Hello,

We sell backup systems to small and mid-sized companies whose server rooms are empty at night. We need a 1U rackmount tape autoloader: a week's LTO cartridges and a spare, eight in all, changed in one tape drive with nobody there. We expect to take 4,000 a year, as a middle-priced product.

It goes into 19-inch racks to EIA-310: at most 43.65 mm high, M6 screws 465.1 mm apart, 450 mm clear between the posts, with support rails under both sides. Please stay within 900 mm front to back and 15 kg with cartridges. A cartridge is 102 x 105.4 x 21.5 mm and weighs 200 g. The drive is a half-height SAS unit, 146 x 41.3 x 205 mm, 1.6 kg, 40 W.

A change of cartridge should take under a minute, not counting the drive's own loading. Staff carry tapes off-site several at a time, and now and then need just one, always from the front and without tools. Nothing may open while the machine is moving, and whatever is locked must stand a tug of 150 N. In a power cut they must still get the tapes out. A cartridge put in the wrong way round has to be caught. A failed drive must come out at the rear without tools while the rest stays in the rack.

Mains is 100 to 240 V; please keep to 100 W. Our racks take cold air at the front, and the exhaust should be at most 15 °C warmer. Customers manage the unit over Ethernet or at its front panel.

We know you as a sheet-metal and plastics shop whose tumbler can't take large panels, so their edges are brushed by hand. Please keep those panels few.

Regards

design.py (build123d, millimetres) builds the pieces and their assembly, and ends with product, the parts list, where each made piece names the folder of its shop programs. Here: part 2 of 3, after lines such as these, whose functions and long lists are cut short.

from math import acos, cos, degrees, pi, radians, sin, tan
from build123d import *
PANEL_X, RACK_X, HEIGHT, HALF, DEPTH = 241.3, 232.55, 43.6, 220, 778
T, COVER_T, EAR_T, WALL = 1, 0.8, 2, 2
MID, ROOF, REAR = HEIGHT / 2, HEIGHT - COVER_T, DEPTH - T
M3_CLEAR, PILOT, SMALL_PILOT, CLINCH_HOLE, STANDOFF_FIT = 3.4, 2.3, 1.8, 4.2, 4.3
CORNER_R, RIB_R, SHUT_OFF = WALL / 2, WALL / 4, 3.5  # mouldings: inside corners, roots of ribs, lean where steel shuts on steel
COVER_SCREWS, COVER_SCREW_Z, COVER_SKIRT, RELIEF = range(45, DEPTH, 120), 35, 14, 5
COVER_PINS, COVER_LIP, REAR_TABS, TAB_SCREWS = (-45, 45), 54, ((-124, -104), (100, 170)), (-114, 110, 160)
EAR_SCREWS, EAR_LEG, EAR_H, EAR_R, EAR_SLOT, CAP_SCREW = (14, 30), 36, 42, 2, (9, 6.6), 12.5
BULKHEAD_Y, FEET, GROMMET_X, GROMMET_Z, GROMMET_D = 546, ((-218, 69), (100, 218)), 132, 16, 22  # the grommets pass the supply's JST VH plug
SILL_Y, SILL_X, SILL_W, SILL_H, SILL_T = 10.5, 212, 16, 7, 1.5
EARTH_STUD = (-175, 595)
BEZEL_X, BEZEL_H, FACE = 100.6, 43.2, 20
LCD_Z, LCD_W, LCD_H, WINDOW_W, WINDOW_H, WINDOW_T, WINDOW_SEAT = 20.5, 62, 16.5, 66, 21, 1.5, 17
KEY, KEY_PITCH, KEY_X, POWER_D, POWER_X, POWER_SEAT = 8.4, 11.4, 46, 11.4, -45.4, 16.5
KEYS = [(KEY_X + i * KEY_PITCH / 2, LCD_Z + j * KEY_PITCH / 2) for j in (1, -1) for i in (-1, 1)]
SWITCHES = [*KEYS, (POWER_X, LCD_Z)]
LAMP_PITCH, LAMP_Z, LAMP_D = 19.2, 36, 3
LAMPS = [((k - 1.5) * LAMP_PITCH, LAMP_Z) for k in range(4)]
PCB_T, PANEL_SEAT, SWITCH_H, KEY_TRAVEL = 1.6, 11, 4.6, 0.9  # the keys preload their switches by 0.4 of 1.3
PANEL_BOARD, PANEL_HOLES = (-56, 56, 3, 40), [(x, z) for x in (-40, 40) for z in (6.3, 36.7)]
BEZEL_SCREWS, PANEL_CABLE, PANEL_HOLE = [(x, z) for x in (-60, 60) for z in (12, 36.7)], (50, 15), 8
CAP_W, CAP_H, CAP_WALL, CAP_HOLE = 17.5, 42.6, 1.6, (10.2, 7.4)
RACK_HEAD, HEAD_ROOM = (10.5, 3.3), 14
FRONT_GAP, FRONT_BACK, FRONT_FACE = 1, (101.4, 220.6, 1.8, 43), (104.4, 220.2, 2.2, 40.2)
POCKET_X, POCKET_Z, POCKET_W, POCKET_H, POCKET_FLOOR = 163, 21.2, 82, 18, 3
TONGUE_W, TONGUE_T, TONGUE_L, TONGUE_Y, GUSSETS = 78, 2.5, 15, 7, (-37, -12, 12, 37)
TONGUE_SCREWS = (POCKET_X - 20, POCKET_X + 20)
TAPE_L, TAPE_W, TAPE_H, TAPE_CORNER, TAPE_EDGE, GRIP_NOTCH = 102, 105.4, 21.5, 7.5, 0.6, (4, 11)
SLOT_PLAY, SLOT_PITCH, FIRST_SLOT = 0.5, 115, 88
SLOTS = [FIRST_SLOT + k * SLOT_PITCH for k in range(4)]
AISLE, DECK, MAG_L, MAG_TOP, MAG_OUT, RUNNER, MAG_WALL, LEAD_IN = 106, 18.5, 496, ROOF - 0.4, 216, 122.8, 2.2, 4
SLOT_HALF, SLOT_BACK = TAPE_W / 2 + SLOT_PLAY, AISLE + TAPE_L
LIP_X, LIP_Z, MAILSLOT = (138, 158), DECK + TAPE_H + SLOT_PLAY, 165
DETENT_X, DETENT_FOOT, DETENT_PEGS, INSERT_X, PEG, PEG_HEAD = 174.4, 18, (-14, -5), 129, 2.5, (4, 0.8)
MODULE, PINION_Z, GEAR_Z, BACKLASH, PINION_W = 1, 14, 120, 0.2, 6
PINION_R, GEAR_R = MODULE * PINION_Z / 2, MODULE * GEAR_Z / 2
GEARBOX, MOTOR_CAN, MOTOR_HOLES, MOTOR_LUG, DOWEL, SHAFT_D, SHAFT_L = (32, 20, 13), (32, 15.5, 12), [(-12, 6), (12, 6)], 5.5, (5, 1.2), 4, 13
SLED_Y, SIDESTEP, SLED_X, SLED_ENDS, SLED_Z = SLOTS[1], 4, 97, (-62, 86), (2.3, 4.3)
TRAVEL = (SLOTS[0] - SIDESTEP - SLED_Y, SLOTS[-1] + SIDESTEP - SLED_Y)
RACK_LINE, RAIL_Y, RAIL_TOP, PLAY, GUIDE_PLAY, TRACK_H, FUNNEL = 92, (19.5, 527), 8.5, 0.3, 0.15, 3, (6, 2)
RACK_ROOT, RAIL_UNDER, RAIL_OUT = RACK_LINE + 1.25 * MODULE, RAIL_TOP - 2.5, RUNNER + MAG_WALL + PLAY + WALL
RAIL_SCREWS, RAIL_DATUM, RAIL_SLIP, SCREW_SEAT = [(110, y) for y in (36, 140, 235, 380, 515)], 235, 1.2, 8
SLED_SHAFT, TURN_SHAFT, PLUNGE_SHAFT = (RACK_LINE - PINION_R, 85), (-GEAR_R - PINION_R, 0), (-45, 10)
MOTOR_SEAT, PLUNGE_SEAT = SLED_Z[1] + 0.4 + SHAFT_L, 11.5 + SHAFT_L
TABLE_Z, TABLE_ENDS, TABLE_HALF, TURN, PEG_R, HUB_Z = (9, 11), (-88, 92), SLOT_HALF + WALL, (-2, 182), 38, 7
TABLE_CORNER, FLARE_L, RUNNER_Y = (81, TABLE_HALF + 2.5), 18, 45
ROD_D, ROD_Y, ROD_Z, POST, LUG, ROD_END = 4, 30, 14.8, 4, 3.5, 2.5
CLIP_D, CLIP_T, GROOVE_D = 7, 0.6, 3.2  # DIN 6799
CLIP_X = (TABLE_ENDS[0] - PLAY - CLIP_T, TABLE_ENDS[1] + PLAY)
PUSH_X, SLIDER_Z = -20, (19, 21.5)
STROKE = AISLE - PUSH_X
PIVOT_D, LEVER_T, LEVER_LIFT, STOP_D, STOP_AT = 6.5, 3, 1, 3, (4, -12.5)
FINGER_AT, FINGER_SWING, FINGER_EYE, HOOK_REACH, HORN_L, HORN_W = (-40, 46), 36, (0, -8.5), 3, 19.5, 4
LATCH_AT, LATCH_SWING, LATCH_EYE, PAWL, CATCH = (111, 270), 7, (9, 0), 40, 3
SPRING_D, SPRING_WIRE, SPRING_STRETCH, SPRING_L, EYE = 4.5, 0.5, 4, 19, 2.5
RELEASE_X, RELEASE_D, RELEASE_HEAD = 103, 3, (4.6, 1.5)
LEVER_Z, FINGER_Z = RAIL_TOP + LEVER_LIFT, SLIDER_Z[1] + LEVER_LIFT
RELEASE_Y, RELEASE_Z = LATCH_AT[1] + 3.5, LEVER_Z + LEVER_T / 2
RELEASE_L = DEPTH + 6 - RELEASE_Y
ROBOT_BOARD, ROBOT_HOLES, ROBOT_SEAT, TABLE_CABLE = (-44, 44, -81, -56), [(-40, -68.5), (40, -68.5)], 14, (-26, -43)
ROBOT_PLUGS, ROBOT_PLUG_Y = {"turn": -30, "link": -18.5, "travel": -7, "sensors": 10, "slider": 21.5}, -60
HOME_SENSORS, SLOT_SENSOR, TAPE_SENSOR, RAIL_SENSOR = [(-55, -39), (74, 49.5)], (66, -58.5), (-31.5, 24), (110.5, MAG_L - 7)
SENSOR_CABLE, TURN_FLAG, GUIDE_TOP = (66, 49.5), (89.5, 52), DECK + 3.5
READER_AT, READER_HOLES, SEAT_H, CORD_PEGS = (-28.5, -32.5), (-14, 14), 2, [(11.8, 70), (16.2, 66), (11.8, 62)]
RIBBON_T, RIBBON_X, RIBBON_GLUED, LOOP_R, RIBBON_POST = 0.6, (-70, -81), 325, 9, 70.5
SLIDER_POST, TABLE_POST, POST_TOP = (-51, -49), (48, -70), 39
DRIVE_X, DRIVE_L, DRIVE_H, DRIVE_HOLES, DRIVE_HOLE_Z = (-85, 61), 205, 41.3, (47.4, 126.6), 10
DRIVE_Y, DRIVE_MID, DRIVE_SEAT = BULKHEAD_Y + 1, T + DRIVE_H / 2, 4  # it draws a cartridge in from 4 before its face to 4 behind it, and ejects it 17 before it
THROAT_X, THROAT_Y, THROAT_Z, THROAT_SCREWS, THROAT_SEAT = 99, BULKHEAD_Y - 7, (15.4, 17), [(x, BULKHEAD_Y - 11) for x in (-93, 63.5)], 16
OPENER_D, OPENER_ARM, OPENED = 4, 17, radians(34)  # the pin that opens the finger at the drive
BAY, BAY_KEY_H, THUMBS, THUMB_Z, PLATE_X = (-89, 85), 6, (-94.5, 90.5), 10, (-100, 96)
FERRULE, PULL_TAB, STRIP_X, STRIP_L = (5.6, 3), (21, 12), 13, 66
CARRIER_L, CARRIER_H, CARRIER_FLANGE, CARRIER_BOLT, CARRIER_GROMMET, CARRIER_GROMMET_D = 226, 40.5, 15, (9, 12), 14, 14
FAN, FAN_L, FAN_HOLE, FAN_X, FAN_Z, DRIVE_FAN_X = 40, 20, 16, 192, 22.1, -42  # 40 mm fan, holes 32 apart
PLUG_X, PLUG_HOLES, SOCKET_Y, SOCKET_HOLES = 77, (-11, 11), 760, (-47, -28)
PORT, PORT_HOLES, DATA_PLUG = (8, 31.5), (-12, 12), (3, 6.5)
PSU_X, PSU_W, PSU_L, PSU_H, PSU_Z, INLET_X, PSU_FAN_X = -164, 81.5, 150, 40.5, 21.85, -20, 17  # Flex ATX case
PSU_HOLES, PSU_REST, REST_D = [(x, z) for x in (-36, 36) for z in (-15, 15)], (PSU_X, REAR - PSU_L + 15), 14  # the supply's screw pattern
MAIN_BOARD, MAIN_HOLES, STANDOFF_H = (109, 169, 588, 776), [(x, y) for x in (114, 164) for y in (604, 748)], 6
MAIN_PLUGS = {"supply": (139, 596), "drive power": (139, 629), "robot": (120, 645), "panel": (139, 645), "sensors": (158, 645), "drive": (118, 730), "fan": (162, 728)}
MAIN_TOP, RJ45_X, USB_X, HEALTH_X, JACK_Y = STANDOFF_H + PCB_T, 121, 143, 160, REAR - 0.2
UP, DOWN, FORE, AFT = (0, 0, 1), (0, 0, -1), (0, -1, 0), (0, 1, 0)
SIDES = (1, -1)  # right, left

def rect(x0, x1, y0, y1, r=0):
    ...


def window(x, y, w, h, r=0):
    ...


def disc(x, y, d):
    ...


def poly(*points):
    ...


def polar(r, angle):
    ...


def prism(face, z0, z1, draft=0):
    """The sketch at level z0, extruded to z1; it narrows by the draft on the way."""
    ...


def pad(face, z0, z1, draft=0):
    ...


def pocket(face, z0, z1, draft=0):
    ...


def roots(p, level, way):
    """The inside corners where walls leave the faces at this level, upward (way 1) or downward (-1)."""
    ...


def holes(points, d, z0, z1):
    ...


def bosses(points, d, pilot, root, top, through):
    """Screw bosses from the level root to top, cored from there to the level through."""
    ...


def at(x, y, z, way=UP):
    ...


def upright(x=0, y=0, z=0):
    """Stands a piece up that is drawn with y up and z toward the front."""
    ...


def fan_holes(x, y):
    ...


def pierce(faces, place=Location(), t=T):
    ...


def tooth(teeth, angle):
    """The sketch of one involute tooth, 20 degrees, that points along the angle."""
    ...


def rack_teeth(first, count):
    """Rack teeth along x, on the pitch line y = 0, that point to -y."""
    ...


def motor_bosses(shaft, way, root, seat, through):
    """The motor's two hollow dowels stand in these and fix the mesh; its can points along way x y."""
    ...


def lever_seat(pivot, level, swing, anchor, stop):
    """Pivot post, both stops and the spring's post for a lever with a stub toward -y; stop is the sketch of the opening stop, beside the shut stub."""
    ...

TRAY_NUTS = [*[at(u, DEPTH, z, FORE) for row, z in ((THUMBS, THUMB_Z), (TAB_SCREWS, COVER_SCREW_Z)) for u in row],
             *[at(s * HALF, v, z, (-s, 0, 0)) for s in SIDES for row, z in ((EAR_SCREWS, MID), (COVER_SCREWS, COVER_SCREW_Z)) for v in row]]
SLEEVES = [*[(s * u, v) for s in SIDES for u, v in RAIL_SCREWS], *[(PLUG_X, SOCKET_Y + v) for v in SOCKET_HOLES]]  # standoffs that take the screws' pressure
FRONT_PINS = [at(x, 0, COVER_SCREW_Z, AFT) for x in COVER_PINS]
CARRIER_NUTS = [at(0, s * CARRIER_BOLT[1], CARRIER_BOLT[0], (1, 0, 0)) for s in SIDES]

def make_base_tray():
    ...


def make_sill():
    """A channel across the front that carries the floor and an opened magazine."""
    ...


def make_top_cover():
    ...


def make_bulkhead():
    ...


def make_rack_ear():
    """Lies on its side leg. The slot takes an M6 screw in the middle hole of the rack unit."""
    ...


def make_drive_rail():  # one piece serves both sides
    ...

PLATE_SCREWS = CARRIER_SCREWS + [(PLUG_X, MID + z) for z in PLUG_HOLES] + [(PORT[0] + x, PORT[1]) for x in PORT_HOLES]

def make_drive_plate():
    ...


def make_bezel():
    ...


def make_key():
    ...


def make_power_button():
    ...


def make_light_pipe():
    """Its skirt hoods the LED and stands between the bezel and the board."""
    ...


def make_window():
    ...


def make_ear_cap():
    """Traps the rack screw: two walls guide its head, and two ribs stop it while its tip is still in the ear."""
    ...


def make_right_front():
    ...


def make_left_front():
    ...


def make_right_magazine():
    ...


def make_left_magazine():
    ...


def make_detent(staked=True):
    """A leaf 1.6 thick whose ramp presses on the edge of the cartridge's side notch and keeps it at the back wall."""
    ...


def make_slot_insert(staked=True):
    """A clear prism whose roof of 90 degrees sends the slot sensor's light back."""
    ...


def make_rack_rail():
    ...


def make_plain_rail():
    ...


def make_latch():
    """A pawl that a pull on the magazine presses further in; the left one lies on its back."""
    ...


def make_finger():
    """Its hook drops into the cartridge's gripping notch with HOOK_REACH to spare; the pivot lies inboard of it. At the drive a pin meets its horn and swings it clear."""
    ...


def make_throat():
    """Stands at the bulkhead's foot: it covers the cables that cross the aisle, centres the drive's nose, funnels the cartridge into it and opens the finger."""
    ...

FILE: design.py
def make_sled():
    root, rim = GEAR_R - 1.25 * MODULE, GEAR_R - 4
    with BuildPart() as one:  # one tooth with a bevelled foot on the plate, which stays under the pinion
        pad(disc(-GEAR_R, 0, 5 * MODULE), *SLED_Z)
        pad(tooth(GEAR_Z, 180), SLED_Z[1], TABLE_Z[0])
        chamfer(roots(one, SLED_Z[1], 1), PLAY)
        split(bisect_by=Plane.XY.offset(SLED_Z[1]))
    with BuildPart() as p:
        pad(rect(-SLED_X, SLED_X, *SLED_ENDS, 1), *SLED_Z)
        pad(rect(RACK_ROOT + WALL + GUIDE_PLAY, SLED_X, SLED_ENDS[0] + 1, SLED_ENDS[1] - 1), SLED_Z[1], RAIL_UNDER - PLAY)  # runs in the right rail's groove
        pad(rect(SLED_SHAFT[0] - 11, SLED_SHAFT[0] + 6, 0, SLED_SHAFT[1] + GEARBOX[0] / 2 + PLAY, 2), *SLED_Z)
        pocket(rect(RIBBON_X[1] - 5, RIBBON_X[1] + 5, RIBBON_POST + 2, SLED_ENDS[1]), *SLED_Z)  # the ribbon passes under the sled and rolls up here
        pad(window(RIBBON_X[1], RIBBON_POST, 10, 2.4), SLED_Z[1], T + 2 * LOOP_R, 0.5)  # to the post that it is tied to
        pad(window(*TURN_FLAG, WALL, 5), SLED_Z[1], DECK - 1, 0.5)
        for x, y in [(i * u, v) for i in SIDES for u, v in ((91, -54), (91, 78), (46, -28), (46, 28))] + [(0, 0)]:
            pad(disc(x, y, 6), SLED_Z[0], T)  # pads that slide on the tray
        add([prism(disc(*c, 3), SLED_Z[1], SLED_Z[1] + 3) for c in CORD_PEGS])  # the robot cable is woven through these pegs for relief
        gap = degrees(4 / PEG_R)
        for angle in (90 + TURN[0] - gap, 90 + TURN[1] + gap):  # the turn's stops; the harnesses pass between them and the gear's rim
            pad(disc(*polar(PEG_R, angle), 4), SLED_Z[1], TABLE_Z[0] - 1, 0.5)
        pad(disc(0, 0, PIVOT_D), SLED_Z[1], HUB_Z + PLAY)
        motor_bosses(SLED_SHAFT, 1, SLED_Z[1], MOTOR_SEAT, SLED_Z[0])
        fillet(roots(p, SLED_Z[1], 1).filter_by(lambda e: e.center().X < SLED_X - 1), PLAY)  # stays under the pinion and the rail's lip
        add(prism(disc(0, 0, 2 * root), SLED_Z[1], TABLE_Z[0], 0.5) - prism(disc(0, 0, 2 * rim), TABLE_Z[0], SLED_Z[1], 1))
        fillet(roots(p, SLED_Z[1], 1).filter_by(GeomType.CIRCLE), RIB_R)
        add([one.part.rotate(Axis.Z, (k + 0.5) * 360 / GEAR_Z) for k in range(-5, GEAR_Z // 2 + 5)])
        pocket(rect(10, 18, rim - 6, rim + 4), TABLE_Z[0], SLED_Z[1], 1)  # the robot cable's way out
        for angle in (45, 135, 225, 315):
            pocket(disc(*polar(26, angle), 26), *SLED_Z)
        holes([(0, 0)], PILOT, T, HUB_Z + PLAY)
    return p.part


def hub_pocket():
    return prism(disc(0, 0, 11), TABLE_Z[1], HUB_Z, 1)


def platform_moulding():
    (rear, nose), (under, top), (corner, wide) = TABLE_ENDS, TABLE_Z, TABLE_CORNER
    half, flare = TABLE_HALF, corner - FLARE_L
    edge = [(nose, 36), (corner, wide), (flare, half), (rear + 15, half), (rear, 36)]
    with BuildPart() as p:
        pad(poly(*edge, *[(x, -y) for x, y in edge[::-1]]), under, top)
        pad(rect(ROBOT_BOARD[0], TABLE_POST[0] + 3, ROBOT_BOARD[2], 0, 2), under, top)
        pad(window(*SLOT_SENSOR, 7, 8, 1), under, top)
        pad(disc(0, 0, 15), under, HUB_Z - WALL, 1)
        add(hub_pocket(), mode=Mode.SUBTRACT)
        holes([(0, 0)], PIVOT_D + PLAY, HUB_Z - WALL, HUB_Z)
        pad(disc(0, PEG_R, 4), under, SLED_Z[1] + 1, 0.5)
        for s in SIDES:
            guide = [(PUSH_X, SLOT_HALF), (flare, SLOT_HALF), (corner, wide - 1.3), (corner, wide), (flare, half), (PUSH_X, half)]
            pad(poly(*[(x, s * y) for x, y in guide]), top, GUIDE_TOP, 0.5)
            pad(rect(rear + 15, PUSH_X - 12, s * SLOT_HALF, s * half), top, DECK, 0.5)
            pad(rect(PUSH_X + 1, corner + 3, s * (RUNNER_Y - 1), s * (RUNNER_Y + 1)), top, DECK, 0.5)  # runners under the cartridge
        chamfer([e for e in p.edges().filter_by(Axis.Y) if abs(e.center().Z - DECK) < 0.01 and e.center().X > corner], 1.5)
        line = PLUNGE_SHAFT[1] + PINION_R
        pad(rect(PLUNGE_SHAFT[0] - 11, nose - 2, line + 1.25 * MODULE, line + 1.25 * MODULE + 2.4), top, top + 5.5, 0.5)
        fillet(roots(p, top, 1).filter_by(lambda e: e.length > 15), RIB_R)  # along the walls, not round their ends
        add([prism(window(x + POST / 2, s * ROD_Y, POST, 9), top, DECK - PLAY, 0.5) for s in SIDES for x in (rear, nose - POST)])
        add([Pos(PLUNGE_SHAFT[0], line) * prism(f, top, top + 5.5) for f in rack_teeth(-3 * pi * MODULE, 46)])
        holes([TURN_SHAFT], 2 * PINION_R + 3.5, under, top)
        holes([SENSOR_CABLE], 5, under, top)
        pocket(window(*TABLE_CABLE, 10, 6, 1), under, top)  # passes the harness's plugs
        pocket(rect(16, 76, -22, 2, 5), under, top)
        pad(window(*TABLE_POST, 5, 2.8), top, POST_TOP, 0.5)  # the slider's ribbon is tied to this
        pad(window(SLOT_SENSOR[0], SLOT_SENSOR[1] + 2, WALL, 3), top, GUIDE_TOP - 1, 0.5)
        motor_bosses(TURN_SHAFT, -1, top, MOTOR_SEAT, under)
        bosses(ROBOT_HOLES, 5, SMALL_PILOT, top, ROBOT_SEAT, under)
        bosses(HOME_SENSORS, 5, SMALL_PILOT, top, top + 2.5, under)
        bosses([SLOT_SENSOR], 5, SMALL_PILOT, top, GUIDE_TOP, under)
    return p.part


def make_platform():
    with BuildPart() as p:
        add(platform_moulding())
        for s in SIDES:
            for x in (TABLE_ENDS[0], TABLE_ENDS[1] - POST):
                pierce([disc(0, 0, ROD_D)], at(x, s * ROD_Y, ROD_Z, (1, 0, 0)), POST)
    return p.part


FRONT_LUG, REAR_LUG = TABLE_ENDS[1] - POST - STROKE - LUG, TABLE_ENDS[0] + POST  # the lugs stop at the posts
LUGS = [(FRONT_LUG, ROD_Y, ROD_D + 0.1), (REAR_LUG, ROD_Y, ROD_D + 0.1), (FRONT_LUG, -ROD_Y, ROD_D + 0.5)]  # two guide; the third only keeps it level


def slider_moulding():
    under, top = SLIDER_Z
    with BuildPart() as p:
        pad(rect(PLUNGE_SHAFT[0] - 11, PUSH_X, -52, 52, 1), under, top)
        pad(rect(REAR_LUG, PLUNGE_SHAFT[0], ROD_Y - 6, ROD_Y + 12, 1), under, top)
        pad(rect(PUSH_X - 2.5, PUSH_X, -20, 20), top, DECK + 16, 0.5)  # pushes the cartridge
        for x, y, bore in LUGS:
            flag = 7 if y < 0 else 0  # seen by the home sensor
            pad(rect(x, x + LUG, y - 4.3 - flag, y + 4.3), under, ROD_Z - 3.5, 0.5)
        holes([PLUNGE_SHAFT], 2 * PINION_R + 3, under, top)
        bosses(motor_bosses(PLUNGE_SHAFT, -1, top, PLUNGE_SEAT, under), 6, PILOT, under, under - 1.5, top)
        pad(window(*SLIDER_POST, 5, 2.4), top, POST_TOP, 0.5)  # its ribbon is tied to this
        lever_seat(FINGER_AT, top, FINGER_SWING, (-EYE - SPRING_L - STOP_D / 2, FINGER_EYE[1]), disc(*STOP_AT, STOP_D))
        bosses([TAPE_SENSOR, *[(READER_AT[0], READER_AT[1] + y) for y in READER_HOLES]], 5, SMALL_PILOT, top, top + SEAT_H, under)
    return p.part


def make_slider():
    with BuildPart() as p:
        add(slider_moulding())
        for x, y, bore in LUGS:
            pierce([disc(0, 0, bore)], at(x, y, ROD_Z, (1, 0, 0)), LUG)
    return p.part


def shaft_end(d):
    with BuildSketch() as s:
        Circle(d / 2)
        add(rect(-d, d / 2 - 0.5, -d, d), mode=Mode.INTERSECT)
    return s.face()

def make_pinion():
    """Slips onto the shaft's flat, which carries the torque; retaining compound fills the play, and the plate under it keeps it on."""
    with BuildPart() as p:
        pad(disc(0, 0, 2 * PINION_R - 2.5 * MODULE), 0, PINION_W)
        add([prism(tooth(PINION_Z, k * 360 / PINION_Z), 0, PINION_W) for k in range(PINION_Z)])
        pocket(shaft_end(SHAFT_D + 0.05), 0, PINION_W)
    return p.part


def make_spring():
    with BuildPart() as p:
        pad(disc(0, 0, SPRING_D), 0, SPRING_L)
        holes([(0, 0)], SPRING_D - 2 * SPRING_WIRE, 0, SPRING_L)
    return p.part


def make_release_rod():
    with BuildPart() as p:
        pad(disc(0, 0, RELEASE_D), 0, RELEASE_L)
        pad(disc(0, 0, RELEASE_HEAD[0]), 0, RELEASE_HEAD[1])
    return p.part


# Circuit boards
def board(outline, points, d):
    with BuildPart() as p:
        pad(rect(*outline, 1.5), 0, PCB_T)
        holes(points, d, 0, PCB_T)
    return p.part


def make_panel_board():
    return board(PANEL_BOARD, PANEL_HOLES, 2.7)


def make_robot_board():
    return board(ROBOT_BOARD, ROBOT_HOLES, 2.7)


def make_controller_board():
    with BuildPart() as p:
        add(board(MAIN_BOARD, MAIN_HOLES, 3.2))
        holes([(RJ45_X + s * 5.7, JACK_Y - 10.9) for s in SIDES], 3.25, 0, PCB_T)  # the jack's pegs
        holes([(RJ45_X + s * 7.75, JACK_Y - 14) for s in SIDES], 1.6, 0, PCB_T)  # its shield's legs
        holes([(USB_X + s * 6.6, JACK_Y - 10.3) for s in SIDES], 2.3, 0, PCB_T)  # the USB shell's legs
    return p.part


# Bought parts
def screw(d, length, head_d, head_h, point=False):
    with BuildPart() as p:
        pad(disc(0, 0, head_d), 0, head_h)
        fillet(p.edges().sort_by(Axis.Z)[-1], min(0.7 * head_h, head_d / 5))
        tip = 0.8 * d if point else 0.12 * d
        pad(disc(0, 0, d), 0, tip - length)
        pad(disc(0, 0, d), tip - length, -length, 26 if point else 45)
        pocket(window(0, 0, 0.5 * d, 0.5 * d), head_h, 0.4 * head_h)
    return p.part


def make_cap_screw():
    with BuildPart() as p:
        pad(disc(0, 0, 5.5), 0, -1.3, 45)
        pad(disc(0, 0, 2.9), 0, -9.5)
    return p.part


def ring(outside, bore, height):
    with BuildPart() as p:
        pad(disc(0, 0, outside), 0, height)
        if bore:
            holes([(0, 0)], bore, 0, height)
    return p.part


def make_nut():
    with BuildPart() as p:
        with BuildSketch():
            RegularPolygon(2.75, 6, major_radius=False)
            Circle(1.5, mode=Mode.SUBTRACT)
        extrude(amount=2.4)
    return p.part


def make_clinch_nut():
    with BuildPart() as p:
        pad(disc(0, 0, 6.3), 0, 1.5)
        pad(disc(0, 0, CLINCH_HOLE), 0, -0.9)
        holes([(0, 0)], 3, -0.9, 1.5)
    return p.part


def make_guide_rod():
    with BuildPart() as p:
        pad(disc(0, 0, ROD_D - 0.02), TABLE_ENDS[0] - ROD_END, TABLE_ENDS[1] + ROD_END)
        chamfer(p.edges().filter_by(GeomType.CIRCLE), 0.4)
        for x in CLIP_X:
            pocket(disc(0, 0, ROD_D + 1) - disc(0, 0, GROOVE_D), x - 0.025, x + CLIP_T + 0.025)
    return p.part


def make_clip():
    with BuildPart() as p:
        add(ring(CLIP_D, GROOVE_D, CLIP_T))
        pocket(window(CLIP_D / 2, 0, CLIP_D, 2.7), 0, CLIP_T)
    return p.part


def grommet_for(hole):
    with BuildPart() as p:
        pad(disc(0, 0, hole), 0, T)
        pad(disc(0, 0, hole + 3), T, T + 1.5)
        pad(disc(0, 0, hole + 3), 0, -1.5)
        holes([(0, 0)], hole - 3, -2, 3)
    return p.part


def make_motor():
    """Its two hollow dowels take the screws; the can points along +x."""
    (length, width, high), can = GEARBOX, MOTOR_CAN
    with BuildPart() as p:
        pad(window(0, 0, length, width, 2), 0, high)
        add(Plane.YZ * prism(window(0, high / 2, *can[1:], 3), length / 2, length / 2 + can[0]))
        add([prism(disc(*h, DOWEL[0]), 0, -DOWEL[1]) for h in MOTOR_HOLES])
        holes(MOTOR_HOLES, 3.1, -DOWEL[1], high)
        holes(MOTOR_HOLES, 6.4, MOTOR_LUG, high)
        holes([(0, 0)], SHAFT_D + 0.1, 0, 10)
    return p.part


def make_motor_shaft():
    with BuildPart() as p:
        pad(shaft_end(SHAFT_D), -SHAFT_L, PINION_W - SHAFT_L)
        chamfer(p.edges().group_by(Axis.Z)[0], 0.3)
        pad(disc(0, 0, SHAFT_D), PINION_W - SHAFT_L, 10)
    return p.part


def make_sensor():
    """Looks along +x."""
    with BuildPart() as p:
        pad(rect(-3, 4, -3, 3), 0, 2)
        pad(rect(3, 11, -3, 3), 0, 4.5)
        holes([(0, 0)], 2.4, 0, 2)
    return p.part


def make_reader():
    with BuildPart() as p:
        pad(window(0, 0, 15, 21), 0, 11.5)
        pad(window(0, 0, 6, 34), 0, 2)
        holes([(0, y) for y in READER_HOLES], 2.4, 0, 2)
    return p.part


def make_switch():
    with BuildPart() as p:
        pad(window(0, 0, 6, 6), 0, 3.5)
        holes([(0, 0)], 3.6, 3.5, 1.5 - KEY_TRAVEL)
    return p.part


def make_display():
    with BuildPart() as p:
        pad(window(0, 0, WINDOW_W, WINDOW_H), 0, WINDOW_SEAT - WINDOW_T - PANEL_SEAT - 0.5)
    return p.part


def make_cartridge():
    with BuildPart() as p:
        pad(rect(0, TAPE_L, -TAPE_W / 2, TAPE_W / 2, 1.5), 0, TAPE_H)
        fillet(p.edges().filter_by(Plane.XY), TAPE_EDGE)
        pocket(poly((TAPE_L, -TAPE_W / 2), (TAPE_L, TAPE_CORNER - TAPE_W / 2), (TAPE_L - TAPE_CORNER, -TAPE_W / 2)), 0, TAPE_H)
        for s in SIDES:
            pocket(rect(*GRIP_NOTCH, s * (TAPE_W / 2 - 3.2), s * TAPE_W), 0, 14)
            pocket(rect(TAPE_L - 18, TAPE_L - 8, s * (TAPE_W / 2 - 2), s * TAPE_W), 0, 15)
    return p.part


DRIVE_SCREWS = [(x, y, s) for x, s in zip(DRIVE_X, (-1, 1)) for y in DRIVE_HOLES]


def make_drive():
    with BuildPart() as p:
        pad(rect(*DRIVE_X, 0, DRIVE_L), 0, DRIVE_H)
        pocket(rect(-SLOT_HALF - 0.5, SLOT_HALF + 0.5, 0, TAPE_L + DRIVE_SEAT), DECK - T - 0.3, LIP_Z - T + 0.3)
        pierce([window(DATA_PLUG[0], DATA_PLUG[1] - T, 38, 4)], upright(y=DRIVE_L), 5)
        for x, y, s in DRIVE_SCREWS:
            pierce([disc(0, 0, 3)], at(x, y, DRIVE_HOLE_Z, (-s, 0, 0)), 5)
    return p.part


def make_fan():
    with BuildPart() as p:
        pad(window(0, 0, FAN, FAN, 3), 0, FAN_L)
        holes([(0, 0)], FAN - 2, 0, FAN_L)
        holes(fan_holes(0, 0), 3.2, 0, FAN_L)
        pad(disc(0, 0, 19), 0, FAN_L - 1)
        with PolarLocations(0, 4):
            pad(rect(9, FAN / 2 - 0.5, -0.8, 0.8), 0, 3)
    return p.part


def make_supply():
    """The IEC C14 inlet: recess 24.25 x 16.3, pins 2 x 4, 14 apart, earth 4 off and 3 longer."""
    with BuildPart() as p:
        pad(window(0, 0, PSU_W, PSU_H), 0, PSU_L)
        fillet(p.edges().filter_by(Axis.X), 1)
        holes(PSU_HOLES, 3, 0, 5)
        holes([(PSU_FAN_X, 0)], 33, 0, 12)
        pocket(window(INLET_X, 0, 24.25, 16.3, 1), 0, 18)
        for x, y, length in ((-7, -2, 12), (7, -2, 12), (0, 2, 15)):
            pad(window(INLET_X + x, y, 2, 4), 18, 18 - length)
    return p.part


def make_plug():
    with BuildPart() as p:
        pad(window(0, 0, 14, 30), 0, DEPTH - SOCKET_Y - 0.5)
        pad(window(0, 0, 8, 20), 0, DEPTH - SOCKET_Y + 8)
        chamfer(p.edges().group_by(Axis.Z)[-1], 1.5)
        holes([(0, z) for z in PLUG_HOLES], 3, 0, 5)
    return p.part


def make_socket():
    with BuildPart() as p:
        pad(rect(-7, 7, -22, 0), T, MID + 14)
        pad(rect(-7, 7, SOCKET_HOLES[0] - 5, 0), T, SCREW_SEAT)
        pierce([window(0, MID, 8.4, 20.4)], upright(), 9)
        add(upright() * prism(window(0, MID, 11.4, 23.4), 0, 1.5, 45), mode=Mode.SUBTRACT)
        holes([(0, y) for y in SOCKET_HOLES], STANDOFF_FIT, T, SCREW_SEAT)
    return p.part


def make_data_plug():
    """SFF-8482, with its cable at the side."""
    with BuildPart() as p:
        pad(window(0, 0, 42, 8, 1), -12, 0)
        pad(window(0, 0, 38, 4.04), 0, 5)
    return p.part


def make_ferrule():
    with BuildPart() as p:
        pad(disc(0, 0, FERRULE[0]), -T, 0)
        pad(disc(0, 0, 8), 0, FERRULE[1])
        holes([(0, 0)], 3.1, -T, FERRULE[1])
    return p.part


def make_finger_strip():
    """Sticks on the drive plate; the sheet at z = 0 presses its crest back by 0.8."""
    line = [(0, -3.3), (0, -1), (-3.5, 0), (-6, -1.2)]
    inner = [(-5.9, -1.38), (-3.48, -0.21), (-0.2, -1.15), (-0.2, -3.3)]
    with BuildPart() as p:
        add(Plane.YZ * prism(poly(*line, *inner), -STRIP_L / 2, STRIP_L / 2))
    return p.part


def make_host_port():
    with BuildPart() as p:
        pad(window(0, 0, 32, 15, 2), 0, 5)
        pad(window(0, 0, 16, 15), 0, 20)
        pocket(window(0, 0, 11, 10), 0, 16)
        holes([(x, 0) for x in PORT_HOLES], 3, 0, 5)
    return p.part


def make_network_jack():
    """RJ45: opening 11.9 x 6.8, latch slots 6.3 and 4.06, the catch ends 2.4 behind the face."""
    with BuildPart() as p:
        pad(rect(-8, 8, 0, 13.5), 0, 21.3)
        pocket(rect(-5.95, 5.95, 4.8, 11.6), 0, 11.3)
        pocket(rect(-3.15, 3.15, 3.2, 4.8), 0, 11.3)
        pocket(rect(-2.03, 2.03, 1.4, 3.2), 0, 2.4)
        pocket(rect(-3.15, 3.15, 1.4, 3.2), 2.4, 11.3)
    return p.part


def make_usb_socket():
    """USB type A: opening 12.5 x 5.1."""
    with BuildPart() as p:
        pad(rect(-6.6, 6.6, 0, 6.6), 0, 14)
        pocket(window(0, 3.6, 12.5, 5.1), 0, 9)
        pad(window(0, 4.6, 11, 1.8), 0.6, 9)
    return p.part


if __name__ == "__main__":
    robot = Pos(0, SLED_Y, 0)
    hand = lambda s: Rot(0, 0, 0 if s > 0 else 180)
    ears = [Location(Plane((s * HALF, 0, MID), x_dir=AFT, z_dir=(s, 0, 0))) for s in SIDES]
    carriers = [Location(Plane((x + s * T, DEPTH, DRIVE_MID), x_dir=FORE, z_dir=(-s, 0, 0))) for x, s in zip(DRIVE_X, (-1, 1))]
    shafts = [robot * Pos(*SLED_SHAFT, MOTOR_SEAT), robot * Pos(*TURN_SHAFT, MOTOR_SEAT), robot * Pos(*PLUNGE_SHAFT, PLUNGE_SEAT)]
    motors = [place * Rot(0, 0, 90 * way) for place, way in zip(shafts, (1, -1, -1))]
    rods = [robot * Location(Plane((0, s * ROD_Y, ROD_Z), x_dir=DOWN, z_dir=(1, 0, 0))) for s in SIDES]
    latches = [Pos(*LATCH_AT, LEVER_Z), Pos(-LATCH_AT[0], LATCH_AT[1], LEVER_Z + LEVER_T) * Rot(0, 180, 0)]
    pivots = [robot * Pos(0, 0, HUB_Z + PLAY), robot * Pos(*FINGER_AT, FINGER_Z + LEVER_T + PLAY), *[Pos(s * LATCH_AT[0], LATCH_AT[1], LEVER_Z + LEVER_T + PLAY) for s in SIDES]]
    spring_ends = [((FINGER_AT[0] - EYE, SLED_Y + FINGER_AT[1] + FINGER_EYE[1], FINGER_Z + LEVER_T / 2), (-1, 0, 0)),
                   *[((s * (LATCH_AT[0] + LATCH_EYE[0]), LATCH_AT[1] - EYE, RELEASE_Z), FORE) for s in SIDES]]
    sensors = [*[robot * Pos(*s, TABLE_Z[1] + 2.5) for s in HOME_SENSORS], robot * Pos(*TAPE_SENSOR, SLIDER_Z[1] + SEAT_H),
               *[Pos(s * RAIL_SENSOR[0], RAIL_SENSOR[1], RAIL_TOP + SEAT_H) * hand(s) for s in SIDES]]
    slot_sensor, reader = robot * Pos(*SLOT_SENSOR, GUIDE_TOP), robot * Pos(*READER_AT, SLIDER_Z[1] + SEAT_H)
    slots = [(s, Pos(0, c, DECK) * hand(s)) for s in SIDES for c in SLOTS]
    fans = [(FAN_X, REAR, FAN_Z), (DRIVE_FAN_X, DEPTH, MID)]
    m3x4, m3x5, m3x6 = (screw(3, length, 5.7, 1.65) for length in (4, 5, 6))
    st22, st39 = screw(2.2, 6.5, 4.2, 1.8, True), screw(3.9, 9.5, 7.4, 3.2, True)
    st29, st29_long, st29_motor = (screw(2.9, length, 5.5, 2.4, True) for length in (6.5, 9.5, 13))
    standoff = lambda length: ring(CLINCH_HOLE, 3, length)
    ear, cap, key, pipe, carrier, latch = make_rack_ear(), make_ear_cap(), make_key(), make_light_pipe(), make_drive_rail(), make_latch()
    detent, insert, cartridge, pinion, clinch_nut = make_detent(), make_slot_insert(), make_cartridge(), make_pinion(), make_clinch_nut()
    assembly = Compound(children=[
        Location() * make_base_tray(),  # Base tray-1
        Pos(0, 0, HEIGHT) * Rot(0, 180, 0) * make_top_cover(),  # Top cover-1
        *[at(s * (HALF + COVER_T), y, COVER_SCREW_Z, (s, 0, 0)) * m3x4 for s in SIDES for y in COVER_SCREWS],  # Cover screw
        *[at(x, DEPTH + COVER_T, COVER_SCREW_Z, AFT) * m3x4 for x in TAB_SCREWS],  # Tab screw
        *[place * standoff(4) for place in FRONT_PINS],  # Cover pin
        upright(y=BULKHEAD_Y) * make_bulkhead(),  # Bulkhead-1
        Pos(0, SILL_Y, T) * make_sill(),  # Sill-1
        Pos(*EARTH_STUD) * ring(3, 0, 6),  # Stud-1
        Pos(*EARTH_STUD, 2 * T) * make_nut(),  # Nut-1
        Pos(*EARTH_STUD, T) * ring(7, 3.2, T),  # Earth lug-1
        *[place * Pos(0, 0, T) * clinch_nut for place in TRAY_NUTS],  # Tray nut
        *[upright(s * GROMMET_X, BULKHEAD_Y, GROMMET_Z) * grommet_for(GROMMET_D) for s in SIDES],  # Grommet
        carriers[1] * Pos(CARRIER_GROMMET, 0) * grommet_for(CARRIER_GROMMET_D),  # Drive grommet-1
        upright(PANEL_CABLE[0], T, PANEL_CABLE[1]) * grommet_for(PANEL_HOLE),  # Panel grommet-1
        *[place * ear for place in ears],  # Rack ear
        *[at(s * (HALF + EAR_T), y, MID, (s, 0, 0)) * m3x5 for s in SIDES for y in EAR_SCREWS],  # Ear screw
        *[upright(s * RACK_X, -EAR_T, CAP_H / 2) * cap for s in SIDES],  # Ear cap
        *[at(s * RACK_X, 0, MID + k * CAP_SCREW, AFT) * make_cap_screw() for s in SIDES for k in SIDES],  # Cap screw
        *[at(s * RACK_X, -EAR_T, MID, FORE) * screw(6, 12, *RACK_HEAD) for s in SIDES],  # Rack screw
        upright() * make_bezel(),  # Bezel-1
        *[at(x, T, z, AFT) * st29_long for x, z in BEZEL_SCREWS],  # Bezel screw
        upright(0, WINDOW_T - WINDOW_SEAT, LCD_Z) * make_window(),  # Window-1
        upright(LAMPS[0][0], 0, LAMP_Z) * pipe,  # Green light pipe-1
        *[upright(x, 0, z) * pipe for x, z in LAMPS[1:]],  # Amber light pipe
        *[upright(x, 0, z) * key for x, z in KEYS],  # Key
        upright(POWER_X, 0, LCD_Z) * make_power_button(),  # Power button-1
        upright(y=PCB_T - PANEL_SEAT) * make_panel_board(),  # Panel board-1
        upright(0, -PANEL_SEAT, LCD_Z) * make_display(),  # Display-1
        *[upright(x, -PANEL_SEAT, z) * make_switch() for x, z in SWITCHES],  # Tact switch
        *[upright(x, -PANEL_SEAT - 1.5, z) * ring(3.5, 0, SWITCH_H - 1.5) for x, z in SWITCHES],  # Switch plunger
        *[at(x, PCB_T - PANEL_SEAT, z, AFT) * st22 for x, z in PANEL_HOLES],  # Panel screw
        Location() * make_right_magazine(),  # Right magazine-1
        Location() * make_left_magazine(),  # Left magazine-1
        upright(y=-FRONT_GAP) * make_right_front(),  # Right front-1
        upright(y=-FRONT_GAP) * make_left_front(),  # Left front-1

        *[Pos(s * x, TONGUE_Y, DECK + TONGUE_T) * st29_long for s in SIDES for x in TONGUE_SCREWS],  # Front screw
        *[place * Pos(DETENT_X, SLOT_PITCH / 2) * detent for s, place in slots],  # Detent
        *[place * Pos(INSERT_X, -SLOT_PITCH / 2) * insert for s, place in slots],  # Slot insert
        *[place * Pos(PUSH_X if k == 1 else AISLE, 0) * cartridge for k, (s, place) in enumerate(slots)],  # Cartridge
        Location() * make_rack_rail(),  # Rack rail-1
        Location() * make_plain_rail(),  # Plain rail-1
        *[Pos(*s) * standoff(SCREW_SEAT) for s in SLEEVES],  # Sleeve
        *[Pos(*s, SCREW_SEAT) * m3x6 for s in SLEEVES[:-2]],  # Rail screw
        Location() * make_throat(),  # Throat-1
        *[Pos(*s) * standoff(THROAT_SEAT) for s in THROAT_SCREWS],  # Throat post
        *[Pos(*s, THROAT_SEAT) * m3x6 for s in THROAT_SCREWS],  # Throat screw
        *[place * latch for place in latches],  # Latch
        *[at(s * RELEASE_X, RELEASE_Y, RELEASE_Z, AFT) * make_release_rod() for s in SIDES],  # Release rod
        robot * make_sled(),  # Sled-1
        robot * make_platform(),  # Platform-1
        robot * make_slider(),  # Slider-1
        *[place * make_guide_rod() for place in rods],  # Guide rod
        *[place * Pos(0, 0, x) * make_clip() for place in rods for x in CLIP_X],  # Rod clip
        robot * Pos(*FINGER_AT, FINGER_Z) * make_finger(),  # Finger-1
        *[at(*end, way) * make_spring() for end, way in spring_ends],  # Spring
        *[place * ring(9, 3.2, 0.8) for place in pivots],  # Pivot washer
        *[place * Pos(0, 0, 0.8) * st29 for place in pivots],  # Pivot screw
        *[place * make_motor() for place in motors],  # Motor
        *[place * make_motor_shaft() for place in shafts],  # Motor shaft
        *[place * Pos(0, 0, -SHAFT_L) * pinion for place in shafts],  # Pinion
        *[place * Pos(*h, MOTOR_LUG) * st29_motor for place in motors for h in MOTOR_HOLES],  # Motor screw
        *[place * make_sensor() for place in sensors],  # Sensor
        slot_sensor * make_sensor(),  # Slot sensor-1
        *[place * Pos(0, 0, 2) * st22 for place in (slot_sensor, *sensors)],  # Sensor screw
        reader * make_reader(),  # Barcode reader-1
        *[reader * Pos(0, y, 2) * st22 for y in READER_HOLES],  # Reader screw
        robot * Pos(0, 0, ROBOT_SEAT) * make_robot_board(),  # Robot board-1
        *[robot * Pos(*h, ROBOT_SEAT + PCB_T) * st22 for h in ROBOT_HOLES],  # Robot board screw
        Pos(0, DRIVE_Y, T) * make_drive(),  # Tape drive-1
        *[place * carrier for place in carriers],  # Drive rail
        *[place * nut * Pos(0, 0, T) * clinch_nut for place in carriers for nut in CARRIER_NUTS],  # Drive nut
        *[at(x + s * T, DRIVE_Y + y, T + DRIVE_HOLE_Z, (s, 0, 0)) * m3x4 for x, y, s in DRIVE_SCREWS],  # Drive screw
        upright(DATA_PLUG[0], DRIVE_Y + DRIVE_L, DATA_PLUG[1]) * make_data_plug(),  # Data plug-1
        upright(y=DEPTH) * Rot(0, 180, 0) * make_drive_plate(),  # Drive plate-1
        *[Pos(STRIP_X, DEPTH, z) * Rot(0, turn, 0) * make_finger_strip() for z, turn in ((ROOF, 0), (T, 180))],  # Finger strip
        *[at(x, DEPTH + T, z, AFT) * m3x4 for x, z in PLATE_SCREWS],  # Plate screw
        *[at(x, DEPTH + T, THUMB_Z, AFT) * make_ferrule() for x in THUMBS],  # Ferrule
        *[at(x, DEPTH + T + FERRULE[1], THUMB_Z, AFT) * screw(3, 7, 9, 8) for x in THUMBS],  # Thumb screw
        upright(PLUG_X, DEPTH, MID) * make_plug(),  # Drive plug-1
        Pos(PLUG_X, SOCKET_Y) * make_socket(),  # Drive socket-1
        *[Pos(*s, SCREW_SEAT) * m3x6 for s in SLEEVES[-2:]],  # Socket screw
        upright(PORT[0], DEPTH, PORT[1]) * make_host_port(),  # Host port-1
        *[upright(*place) * make_fan() for place in fans],  # Fan
        *[at(u, y + T, v, AFT) * st39 for x, y, z in fans for u, v in fan_holes(x, z)],  # Fan screw
        upright(PSU_X, REAR, PSU_Z) * make_supply(),  # Power supply-1
        *[at(PSU_X + x, DEPTH, PSU_Z + z, AFT) * m3x4 for x, z in PSU_HOLES],  # Supply screw
        *[Pos(*h) * standoff(STANDOFF_H) for h in MAIN_HOLES],  # Standoff
        Pos(0, 0, STANDOFF_H) * make_controller_board(),  # Controller board-1
        *[Pos(*h, MAIN_TOP) * m3x6 for h in MAIN_HOLES],  # Controller screw
        upright(RJ45_X, JACK_Y, MAIN_TOP) * make_network_jack(),  # Network jack-1
        upright(USB_X, JACK_Y, MAIN_TOP) * make_usb_socket(),  # USB socket-1
    ])

    def copies(name, *numbers):
        return [f"{name}-{n}" for n in numbers]

    def every(name, count):
        return copies(name, *range(1, count + 1))

    def made(name, material, finish, **more):
        return {name: {"folder": name.lower().replace(" ", "_"), "material": material, "finish": finish, **more}}

    def bought(name, what, finish=None, **more):
        return {name: {"bought": what, **({"finish": finish} if finish else {}), **more}}

    def tapped(points, way=UP, depth=5):
        return [{"male": False, "d": 3, "pitch": 0.5, "from": list(p), "to": list(Vector(p) + Vector(way) * depth)} for p in points]

    def put(names, way=UP, travel=50):
        return {"put": [names] if isinstance(names, str) else names, "from": way, "travel": travel}

    def group(name, *steps):
        return {"group": name, "steps": list(steps)}

    def joint(name, kind, on, moves, point, axis, span, **more):
        return {"name": name, "type": kind, "on": on, "moves": moves, "at": point, "axis": axis, "range": span, **more}

    def stops(name, span, first, last):
        return [{"joint": name, "at": end, "between": pair} for end, pair in zip(span, (first, last))]

    def cable(d, colour, *runs):
        """Each run is a body and its points; those of the robot lie about its pivot."""
        spots = [(body, Vector(p) + Vector(0, SLED_Y * (body in ("sled", "platform", "slider")))) for body, *points in runs for p in points]
        way = lambda a, b: (spots[b][1] - spots[a][1]).normalized() / (spots[b][1] - spots[a][1]).length ** 2 if 0 <= a and b < len(spots) else Vector()
        ways = [max(way(k - 1, k), way(k, k + 1), key=lambda v: v.length).normalized() for k in range(len(spots))]
        return {"d": d, "finish": f"{colour} plastic", "through": [[body, tuple(p), tuple(w)] for (body, p), w in zip(spots, ways)]}

    def leads(d, colour, *runs, apart=(1, 1, 1)):
        """A lead and its black return, side by side."""
        shifted = lambda s: [(body, *[Vector(p) + Vector(apart) * s * d / 3 for p in points]) for body, *points in runs]
        return [cable(d, colour, *shifted(1)), cable(d, "black", *shifted(-1))]

    def on_main(name):
        return [(*MAIN_PLUGS[name], MAIN_TOP + rise) for rise in (0, 12)]

    def on_robot(name):
        return [(ROBOT_PLUGS[name], ROBOT_PLUG_Y, ROBOT_SEAT + PCB_T + rise) for rise in (8, 0)]

    def grommet(side, x, z, way=-1):
        return [(side * GROMMET_X + x, BULKHEAD_Y - way * y, GROMMET_Z + z) for y in (2, -3)]

    def across(z, level):
        """From the supply, along the bulkhead's foot and back into the right bay."""
        bend = [(122, 535, 14 + z), (108, 542, level + 1), (100, 543, level), (96, 543, level)]
        return [(-140, REAR - PSU_L, 22 + z), (-140, REAR - PSU_L - 8, 22 + z), *grommet(-1, 0, z), *[(-x, y, h) for x, y, h in bend], *bend[::-1], *grommet(1, 0, z, 1)]

    STEEL, BLEND, GREY, BLACK = "galvanised steel DX51D", "PC-ABS V0", "#4a4c4e plastic", "#1c1c1e plastic"
    MOTOR = "DC worm gear motor with Hall encoder, 12 V 4.5 W in, 0.15 N m at 60 rpm, 90 rpm free"
    SWITCH, THUMB_SCREW = "tact switch 6 x 6 x 5, travel 1.3, 3 N, sprung", "captive panel screw M3 with a self-clinching ferrule"
    PER_DEGREE, TURN_RATIO = radians(PINION_R), PINION_Z / GEAR_Z
    HANDS = (("right", 1, 1), ("left", -1, 2))
    RAILS = {1: "Rack rail-1", -1: "Plain rail-1"}
    RELEASE = (RELEASE_X - LATCH_AT[0]) * sin(radians(LATCH_SWING))
    TRIP, TRIP_TURN = LATCH_AT[1] - 13 - SLED_Y, 135  # here the platform's edge holds the left latch open, and its corner clears the release rod's fork
    MEET = STROKE - OPENER_ARM * tan(OPENED)
    LOOP_Y = SLED_Y + RIBBON_POST + 2.5 + TRAVEL[1] / 2
    SIDE_SCREWS = len(COVER_SCREWS)
    FLOOR_POSTS = ["Stud-1"] + every("Standoff", 4) + every("Sleeve", len(SLEEVES)) + every("Throat post", 2)
    BUTTONS = [*every("Key", 4), "Power button-1"]
    PIPES = ["Green light pipe-1", *every("Amber light pipe", 3)]
    filling = lambda name, n: copies(name, *range(4 * n - 3, 4 * n + 1))
    stored = lambda n: [c for c in filling("Cartridge", n) if c != "Cartridge-2"]

    product = {
        "name": "1U rackmount tape autoloader",
        "yearly": 4000,
        "pieces": {
            **made("Base tray", STEEL, "zinc steel"), **made("Top cover", STEEL, "zinc steel"), **made("Bulkhead", STEEL, "zinc steel"), **made("Sill", STEEL, "zinc steel"),
            **made("Drive rail", STEEL, "zinc steel"), **made("Drive plate", STEEL, "zinc steel"), **made("Rack ear", "steel DC01", "zinc steel"),
            **made("Bezel", BLEND, GREY), **made("Ear cap", BLEND, GREY), **made("Right front", BLEND, GREY), **made("Left front", BLEND, GREY),
            **made("Key", BLEND, "#7c7e80 plastic"), **made("Power button", BLEND, "#7c7e80 plastic"), **made("Window", "PC", "clear"),
            **made("Green light pipe", "PC", "#1f6b52 plastic", folder="light_pipe"), **made("Amber light pipe", "PC", "#9a6a1c plastic", folder="light_pipe"),
            **made("Right magazine", BLEND, BLACK), **made("Left magazine", BLEND, BLACK), **made("Throat", BLEND, BLACK),
            **made("Detent", "acetal (POM)", "white plastic", flexible=True, set=True), **made("Slot insert", "PC", "clear", set=True),
            **made("Rack rail", "PBT-GF30", BLACK), **made("Plain rail", "PBT-GF30", BLACK), **made("Latch", "sintered steel", "blackened steel"),
            **made("Release rod", "stainless steel 304", "stainless steel"), **made("Spring", "stainless steel 304", "stainless steel"),
            **made("Sled", "acetal (POM)", "#d8d6cf plastic"), **made("Platform", "PA6-GF30", BLACK), **made("Slider", "acetal (POM)", "#d8d6cf plastic"),
            **made("Finger", "PA6-GF30", BLACK), **made("Pinion", "sintered bronze", "bronze"),
            **made("Panel board", "FR4", "green"), **made("Robot board", "FR4", "green"), **made("Controller board", "FR4", "green"),
            **{name: {"bought": size} for size, names in {
                "ISO7380 M3x4": ("Cover screw", "Tab screw", "Drive screw", "Plate screw", "Supply screw"), "ISO7380 M3x5": ("Ear screw",),
                "ISO7380 M3x6": ("Controller screw", "Rail screw", "Socket screw", "Throat screw"), "TAPPING 2.2x6.5": ("Panel screw", "Sensor screw", "Reader screw", "Robot board screw"),
                "TAPPING 2.9x6.5": ("Pivot screw",), "TAPPING 2.9x9.5": ("Bezel screw", "Front screw"), "TAPPING 2.9x13": ("Motor screw",), "TAPPING 3.9x9.5": ("Fan screw",),
                "STANDOFF M3x4": ("Cover pin",), "STANDOFF M3x6": ("Standoff",), "STANDOFF M3x8": ("Sleeve",), "STANDOFF M3x16": ("Throat post",),
                "STUD M3x6": ("Stud",), "CLINCH M3": ("Tray nut", "Drive nut"), "ISO4032 M3": ("Nut",), "DIN6799 3.2": ("Rod clip",)}.items() for name in names},
            **bought("Rack screw", "ISO7380 M6x12", "blackened steel"),
            **bought("Cap screw", "countersunk tapping screw ISO7050 ST2.9x9.5", "zinc steel", threads=[{"male": True, "d": 2.9, "pitch": -1.1, "from": [0, 0, -1.3], "to": [0, 0, -9.5]}]),
            **bought("Thumb screw", THUMB_SCREW, "zinc steel", threads=[{"male": True, "d": 3, "pitch": 0.5, "from": [0, 0, -3.5], "to": [0, 0, -7]}]),
            **bought("Ferrule", THUMB_SCREW, "zinc steel"),
            **bought("Finger strip", "self-adhesive EMI finger strip, beryllium copper, 0.8 higher when free", "nickel", flexible=True, grams=1),
            **bought("Earth lug", "serrated ring terminal M3", "nickel"),
            **bought("Pivot washer", "large washer ISO7093 M3", "zinc steel"),
            **bought("Grommet", "grommet for a 22 mm hole", "black rubber", material="rubber EPDM"),
            **bought("Drive grommet", "grommet for a 14 mm hole", "black rubber", material="rubber EPDM"),
            **bought("Panel grommet", "grommet for an 8 mm hole", "black rubber", material="rubber EPDM"),
            **bought("Guide rod", f"ground shaft 4 f7 x {TABLE_ENDS[1] - TABLE_ENDS[0] + 2 * ROD_END:g} with two ring grooves, hardened", "steel", material="stainless steel 420"),
            **bought("Motor", MOTOR, "zinc steel", grams=42), **bought("Motor shaft", MOTOR, "steel", grams=2),
            **bought("Sensor", "reflective optical sensor 5 V", BLACK, grams=1),
            **bought("Slot sensor", "retro-reflective optical sensor 5 V with lenses, range 80 mm on a prism", BLACK, grams=1),
            **bought("Barcode reader", "barcode scan engine 5 V 0.5 W", BLACK, grams=8),
            **bought("Display", "LCD module 16 x 2, I2C, 3.3 V 0.2 W", "#454b49 plastic", grams=12),
            **bought("Tact switch", SWITCH, BLACK, grams=0.3), **bought("Switch plunger", SWITCH, BLACK, grams=0.05),
            **bought("Cartridge", "LTO data cartridge", "#2f5f57 plastic", material="PC", grams=200, prop=True),
            **bought("Tape drive", "LTO tape drive, 5.25 inch half height, SAS, 12 V and 5 V 40 W", "zinc steel", grams=1600,
                     threads=[t for x, y, s in DRIVE_SCREWS for t in tapped([(x, y, DRIVE_HOLE_Z)], (-s, 0, 0))]),
            **bought("Power supply", "enclosed power supply Flex ATX, 100-240 V in, 12 V and 5 V out, 100 W, fused and earthed, with C14 inlet", "zinc steel", grams=650,
                     threads=tapped([(*h, 0) for h in PSU_HOLES])),
            **bought("Fan", "fan 40 x 20 12 V 3 W 14 CFM 180 Pa with tacho", BLACK, material="PBT-GF30", grams=30),
            **bought("Drive plug", "drawer connector plug, 12 contacts, earth first, float 1.5", BLACK, grams=10, threads=tapped([(0, z, 0) for z in PLUG_HOLES])),
            **bought("Drive socket", "drawer connector socket, 12 contacts, earth first, float 1.5", BLACK, grams=14),
            **bought("Data plug", "right-angle SAS plug SFF-8482 of the host port's cable", BLACK, grams=8),
            **bought("Host port", "mini-SAS HD panel socket with a moulded-on cable", "zinc steel", grams=12, threads=tapped([(x, 0, 0) for x in PORT_HOLES])),
            **bought("Network jack", "RJ45 jack with magnetics", "nickel", grams=5), **bought("USB socket", "USB type A socket", "nickel", grams=2)},
        "bodies": {
            "frame": ["Base tray-1"],
            "sled": ["Sled-1", "Motor-1", *copies("Motor screw", 1, 2), "Pivot washer-1", "Pivot screw-1"],
            "platform": ["Platform-1", *every("Guide rod", 2), *every("Rod clip", 4), "Motor-2", *copies("Motor screw", 3, 4), *every("Sensor", 2), "Slot sensor-1", *every("Sensor screw", 3),
                         "Robot board-1", *every("Robot board screw", 2)],
            "slider": ["Slider-1", "Motor-3", *copies("Motor screw", 5, 6), "Sensor-3", "Sensor screw-4", "Barcode reader-1", *every("Reader screw", 2), "Pivot washer-2", "Pivot screw-2", "Cartridge-2"],
            "finger": ["Finger-1"],
            **{f"{axis} pinion": [f"Pinion-{n}", f"Motor shaft-{n}"] for n, axis in enumerate(("travel", "turn", "plunge"), 1)},
            **{f"{side} magazine": [f"{side.title()} magazine-1", f"{side.title()} front-1", *copies("Front screw", 2 * n - 1, 2 * n),
                                    *filling("Detent", n), *filling("Slot insert", n), *stored(n)] for side, s, n in HANDS},
            **{f"{side} latch": [f"Latch-{n}"] for side, s, n in HANDS},
            **{f"{side} rod": [f"Release rod-{n}"] for side, s, n in HANDS},
            **{f"button {n}": [name] for n, name in enumerate(BUTTONS, 1)}, **{f"plunger {n}": [f"Switch plunger-{n}"] for n in range(1, 6)},
            "drive": ["Tape drive-1", *every("Drive rail", 2), *every("Drive nut", 4), *every("Drive screw", 4), "Drive plate-1", *every("Plate screw", 8), "Drive plug-1",
                      "Host port-1", "Data plug-1", *every("Finger strip", 2), *every("Ferrule", 2), "Drive grommet-1", "Fan-2", *filling("Fan screw", 2)],
            **{f"{kind} screw {n}": [f"{kind.title()} screw-{n}"] for kind in ("thumb", "rack") for n in (1, 2)}},

        "joins": [
            *[[name, "Base tray-1", "weld"] for name in ("Sill-1", "Bulkhead-1")],  # spot welds, 40 apart
            *[[name, "Base tray-1", "press"] for name in FLOOR_POSTS + every("Cover pin", 2) + every("Tray nut", len(TRAY_NUTS))],
            *[[name, f"Drive rail-{n}", "press"] for n in (1, 2) for name in copies("Drive nut", 2 * n - 1, 2 * n)],
            *[[name, "Drive plate-1", "press"] for name in every("Ferrule", 2)], ["Data plug-1", "Tape drive-1", "press"],
            ["Window-1", "Bezel-1", "glue"], *[[name, "Drive plate-1", "glue"] for name in every("Finger strip", 2)],
            *[[name, "Panel board-1", "solder"] for name in ("Display-1", *every("Tact switch", 5))],
            *[[name, "Controller board-1", "solder"] for name in ("Network jack-1", "USB socket-1")],
            *[[name, f"{side.title()} magazine-1", "stake"] for side, s, n in HANDS for name in filling("Detent", n) + filling("Slot insert", n)],
            *[[f"Pinion-{n}", f"Motor shaft-{n}", "glue"] for n in (1, 2, 3)]],
        "joints": [  # the motors' worms hold the three axes without current; the platform turns only 20 or more from the ends of the travel
            joint("travel", "slide", "frame", "sled", (0, SLED_Y, SLED_Z[1]), AFT, TRAVEL),
            joint("turn", "hinge", "sled", "platform", (0, SLED_Y, HUB_Z), UP, TURN),
            joint("plunge", "slide", "platform", "slider", (FRONT_LUG, SLED_Y + ROD_Y, ROD_Z), (1, 0, 0), (0, STROKE)),
            *[joint(f"{axis} motor", "hinge", on, f"{axis} pinion", tuple(place.position), UP, sorted(end / ratio for end in span)) for axis, on, place, span, ratio in (
                ("travel", "sled", shafts[0], TRAVEL, -PER_DEGREE), ("turn", "platform", shafts[1], TURN, TURN_RATIO), ("plunge", "slider", shafts[2], (0, STROKE), PER_DEGREE))],
            # A cartridge's corner opens the finger by its ramp. At a slot a sidestep of the robot frees the hook; at the drive the throat's pin does
            joint("grip", "hinge", "slider", "finger", (FINGER_AT[0], SLED_Y + FINGER_AT[1], FINGER_Z), UP, (0, FINGER_SWING)),
            *[joint(f"{side} latch", "hinge", "frame", f"{side} latch", (s * LATCH_AT[0], LATCH_AT[1], LEVER_Z), (0, 0, s), (0, LATCH_SWING)) for side, s, n in HANDS],
            *[joint(f"{side} release", "slide", "frame", f"{side} rod", (s * RELEASE_X, BULKHEAD_Y, RELEASE_Z), AFT, (RELEASE, 0)) for side, s, n in HANDS],
            *[joint(f"{side} magazine", "slide", "frame", f"{side} magazine", (s * POCKET_X, 0, DECK), FORE, (0, MAG_L + 6), comes_out=True,
                    after={f"{side} release": RELEASE}) for side, s, n in HANDS],
            *[joint(f"{name} {n}", "slide", "frame", f"{body} {n}", (x, -FACE, z), AFT, (0, KEY_TRAVEL)) for n, (x, z) in enumerate(SWITCHES, 1)
              for name, body in (("key", "button"), ("switch", "plunger"))],
            joint("drive", "slide", "frame", "drive", (0, DEPTH, MID), AFT, (0, DEPTH - BULKHEAD_Y + 5), comes_out=True, after={"thumb screw 1": 2520, "thumb screw 2": 2520}),
            *[joint(f"rack screw {n}", "screw", "frame", f"rack screw {n}", (s * RACK_X, 0, MID), FORE, (0, 3600), pitch=1, hosted=True) for side, s, n in HANDS],
            # The thumb screws come off the tray's nuts and stay in their ferrules
            *[joint(f"thumb screw {n}", "screw", "frame", f"thumb screw {n}", (x, DEPTH, THUMB_Z), AFT, (0, 2520), pitch=0.5, comes_out=True) for n, x in enumerate(THUMBS, 1)]],
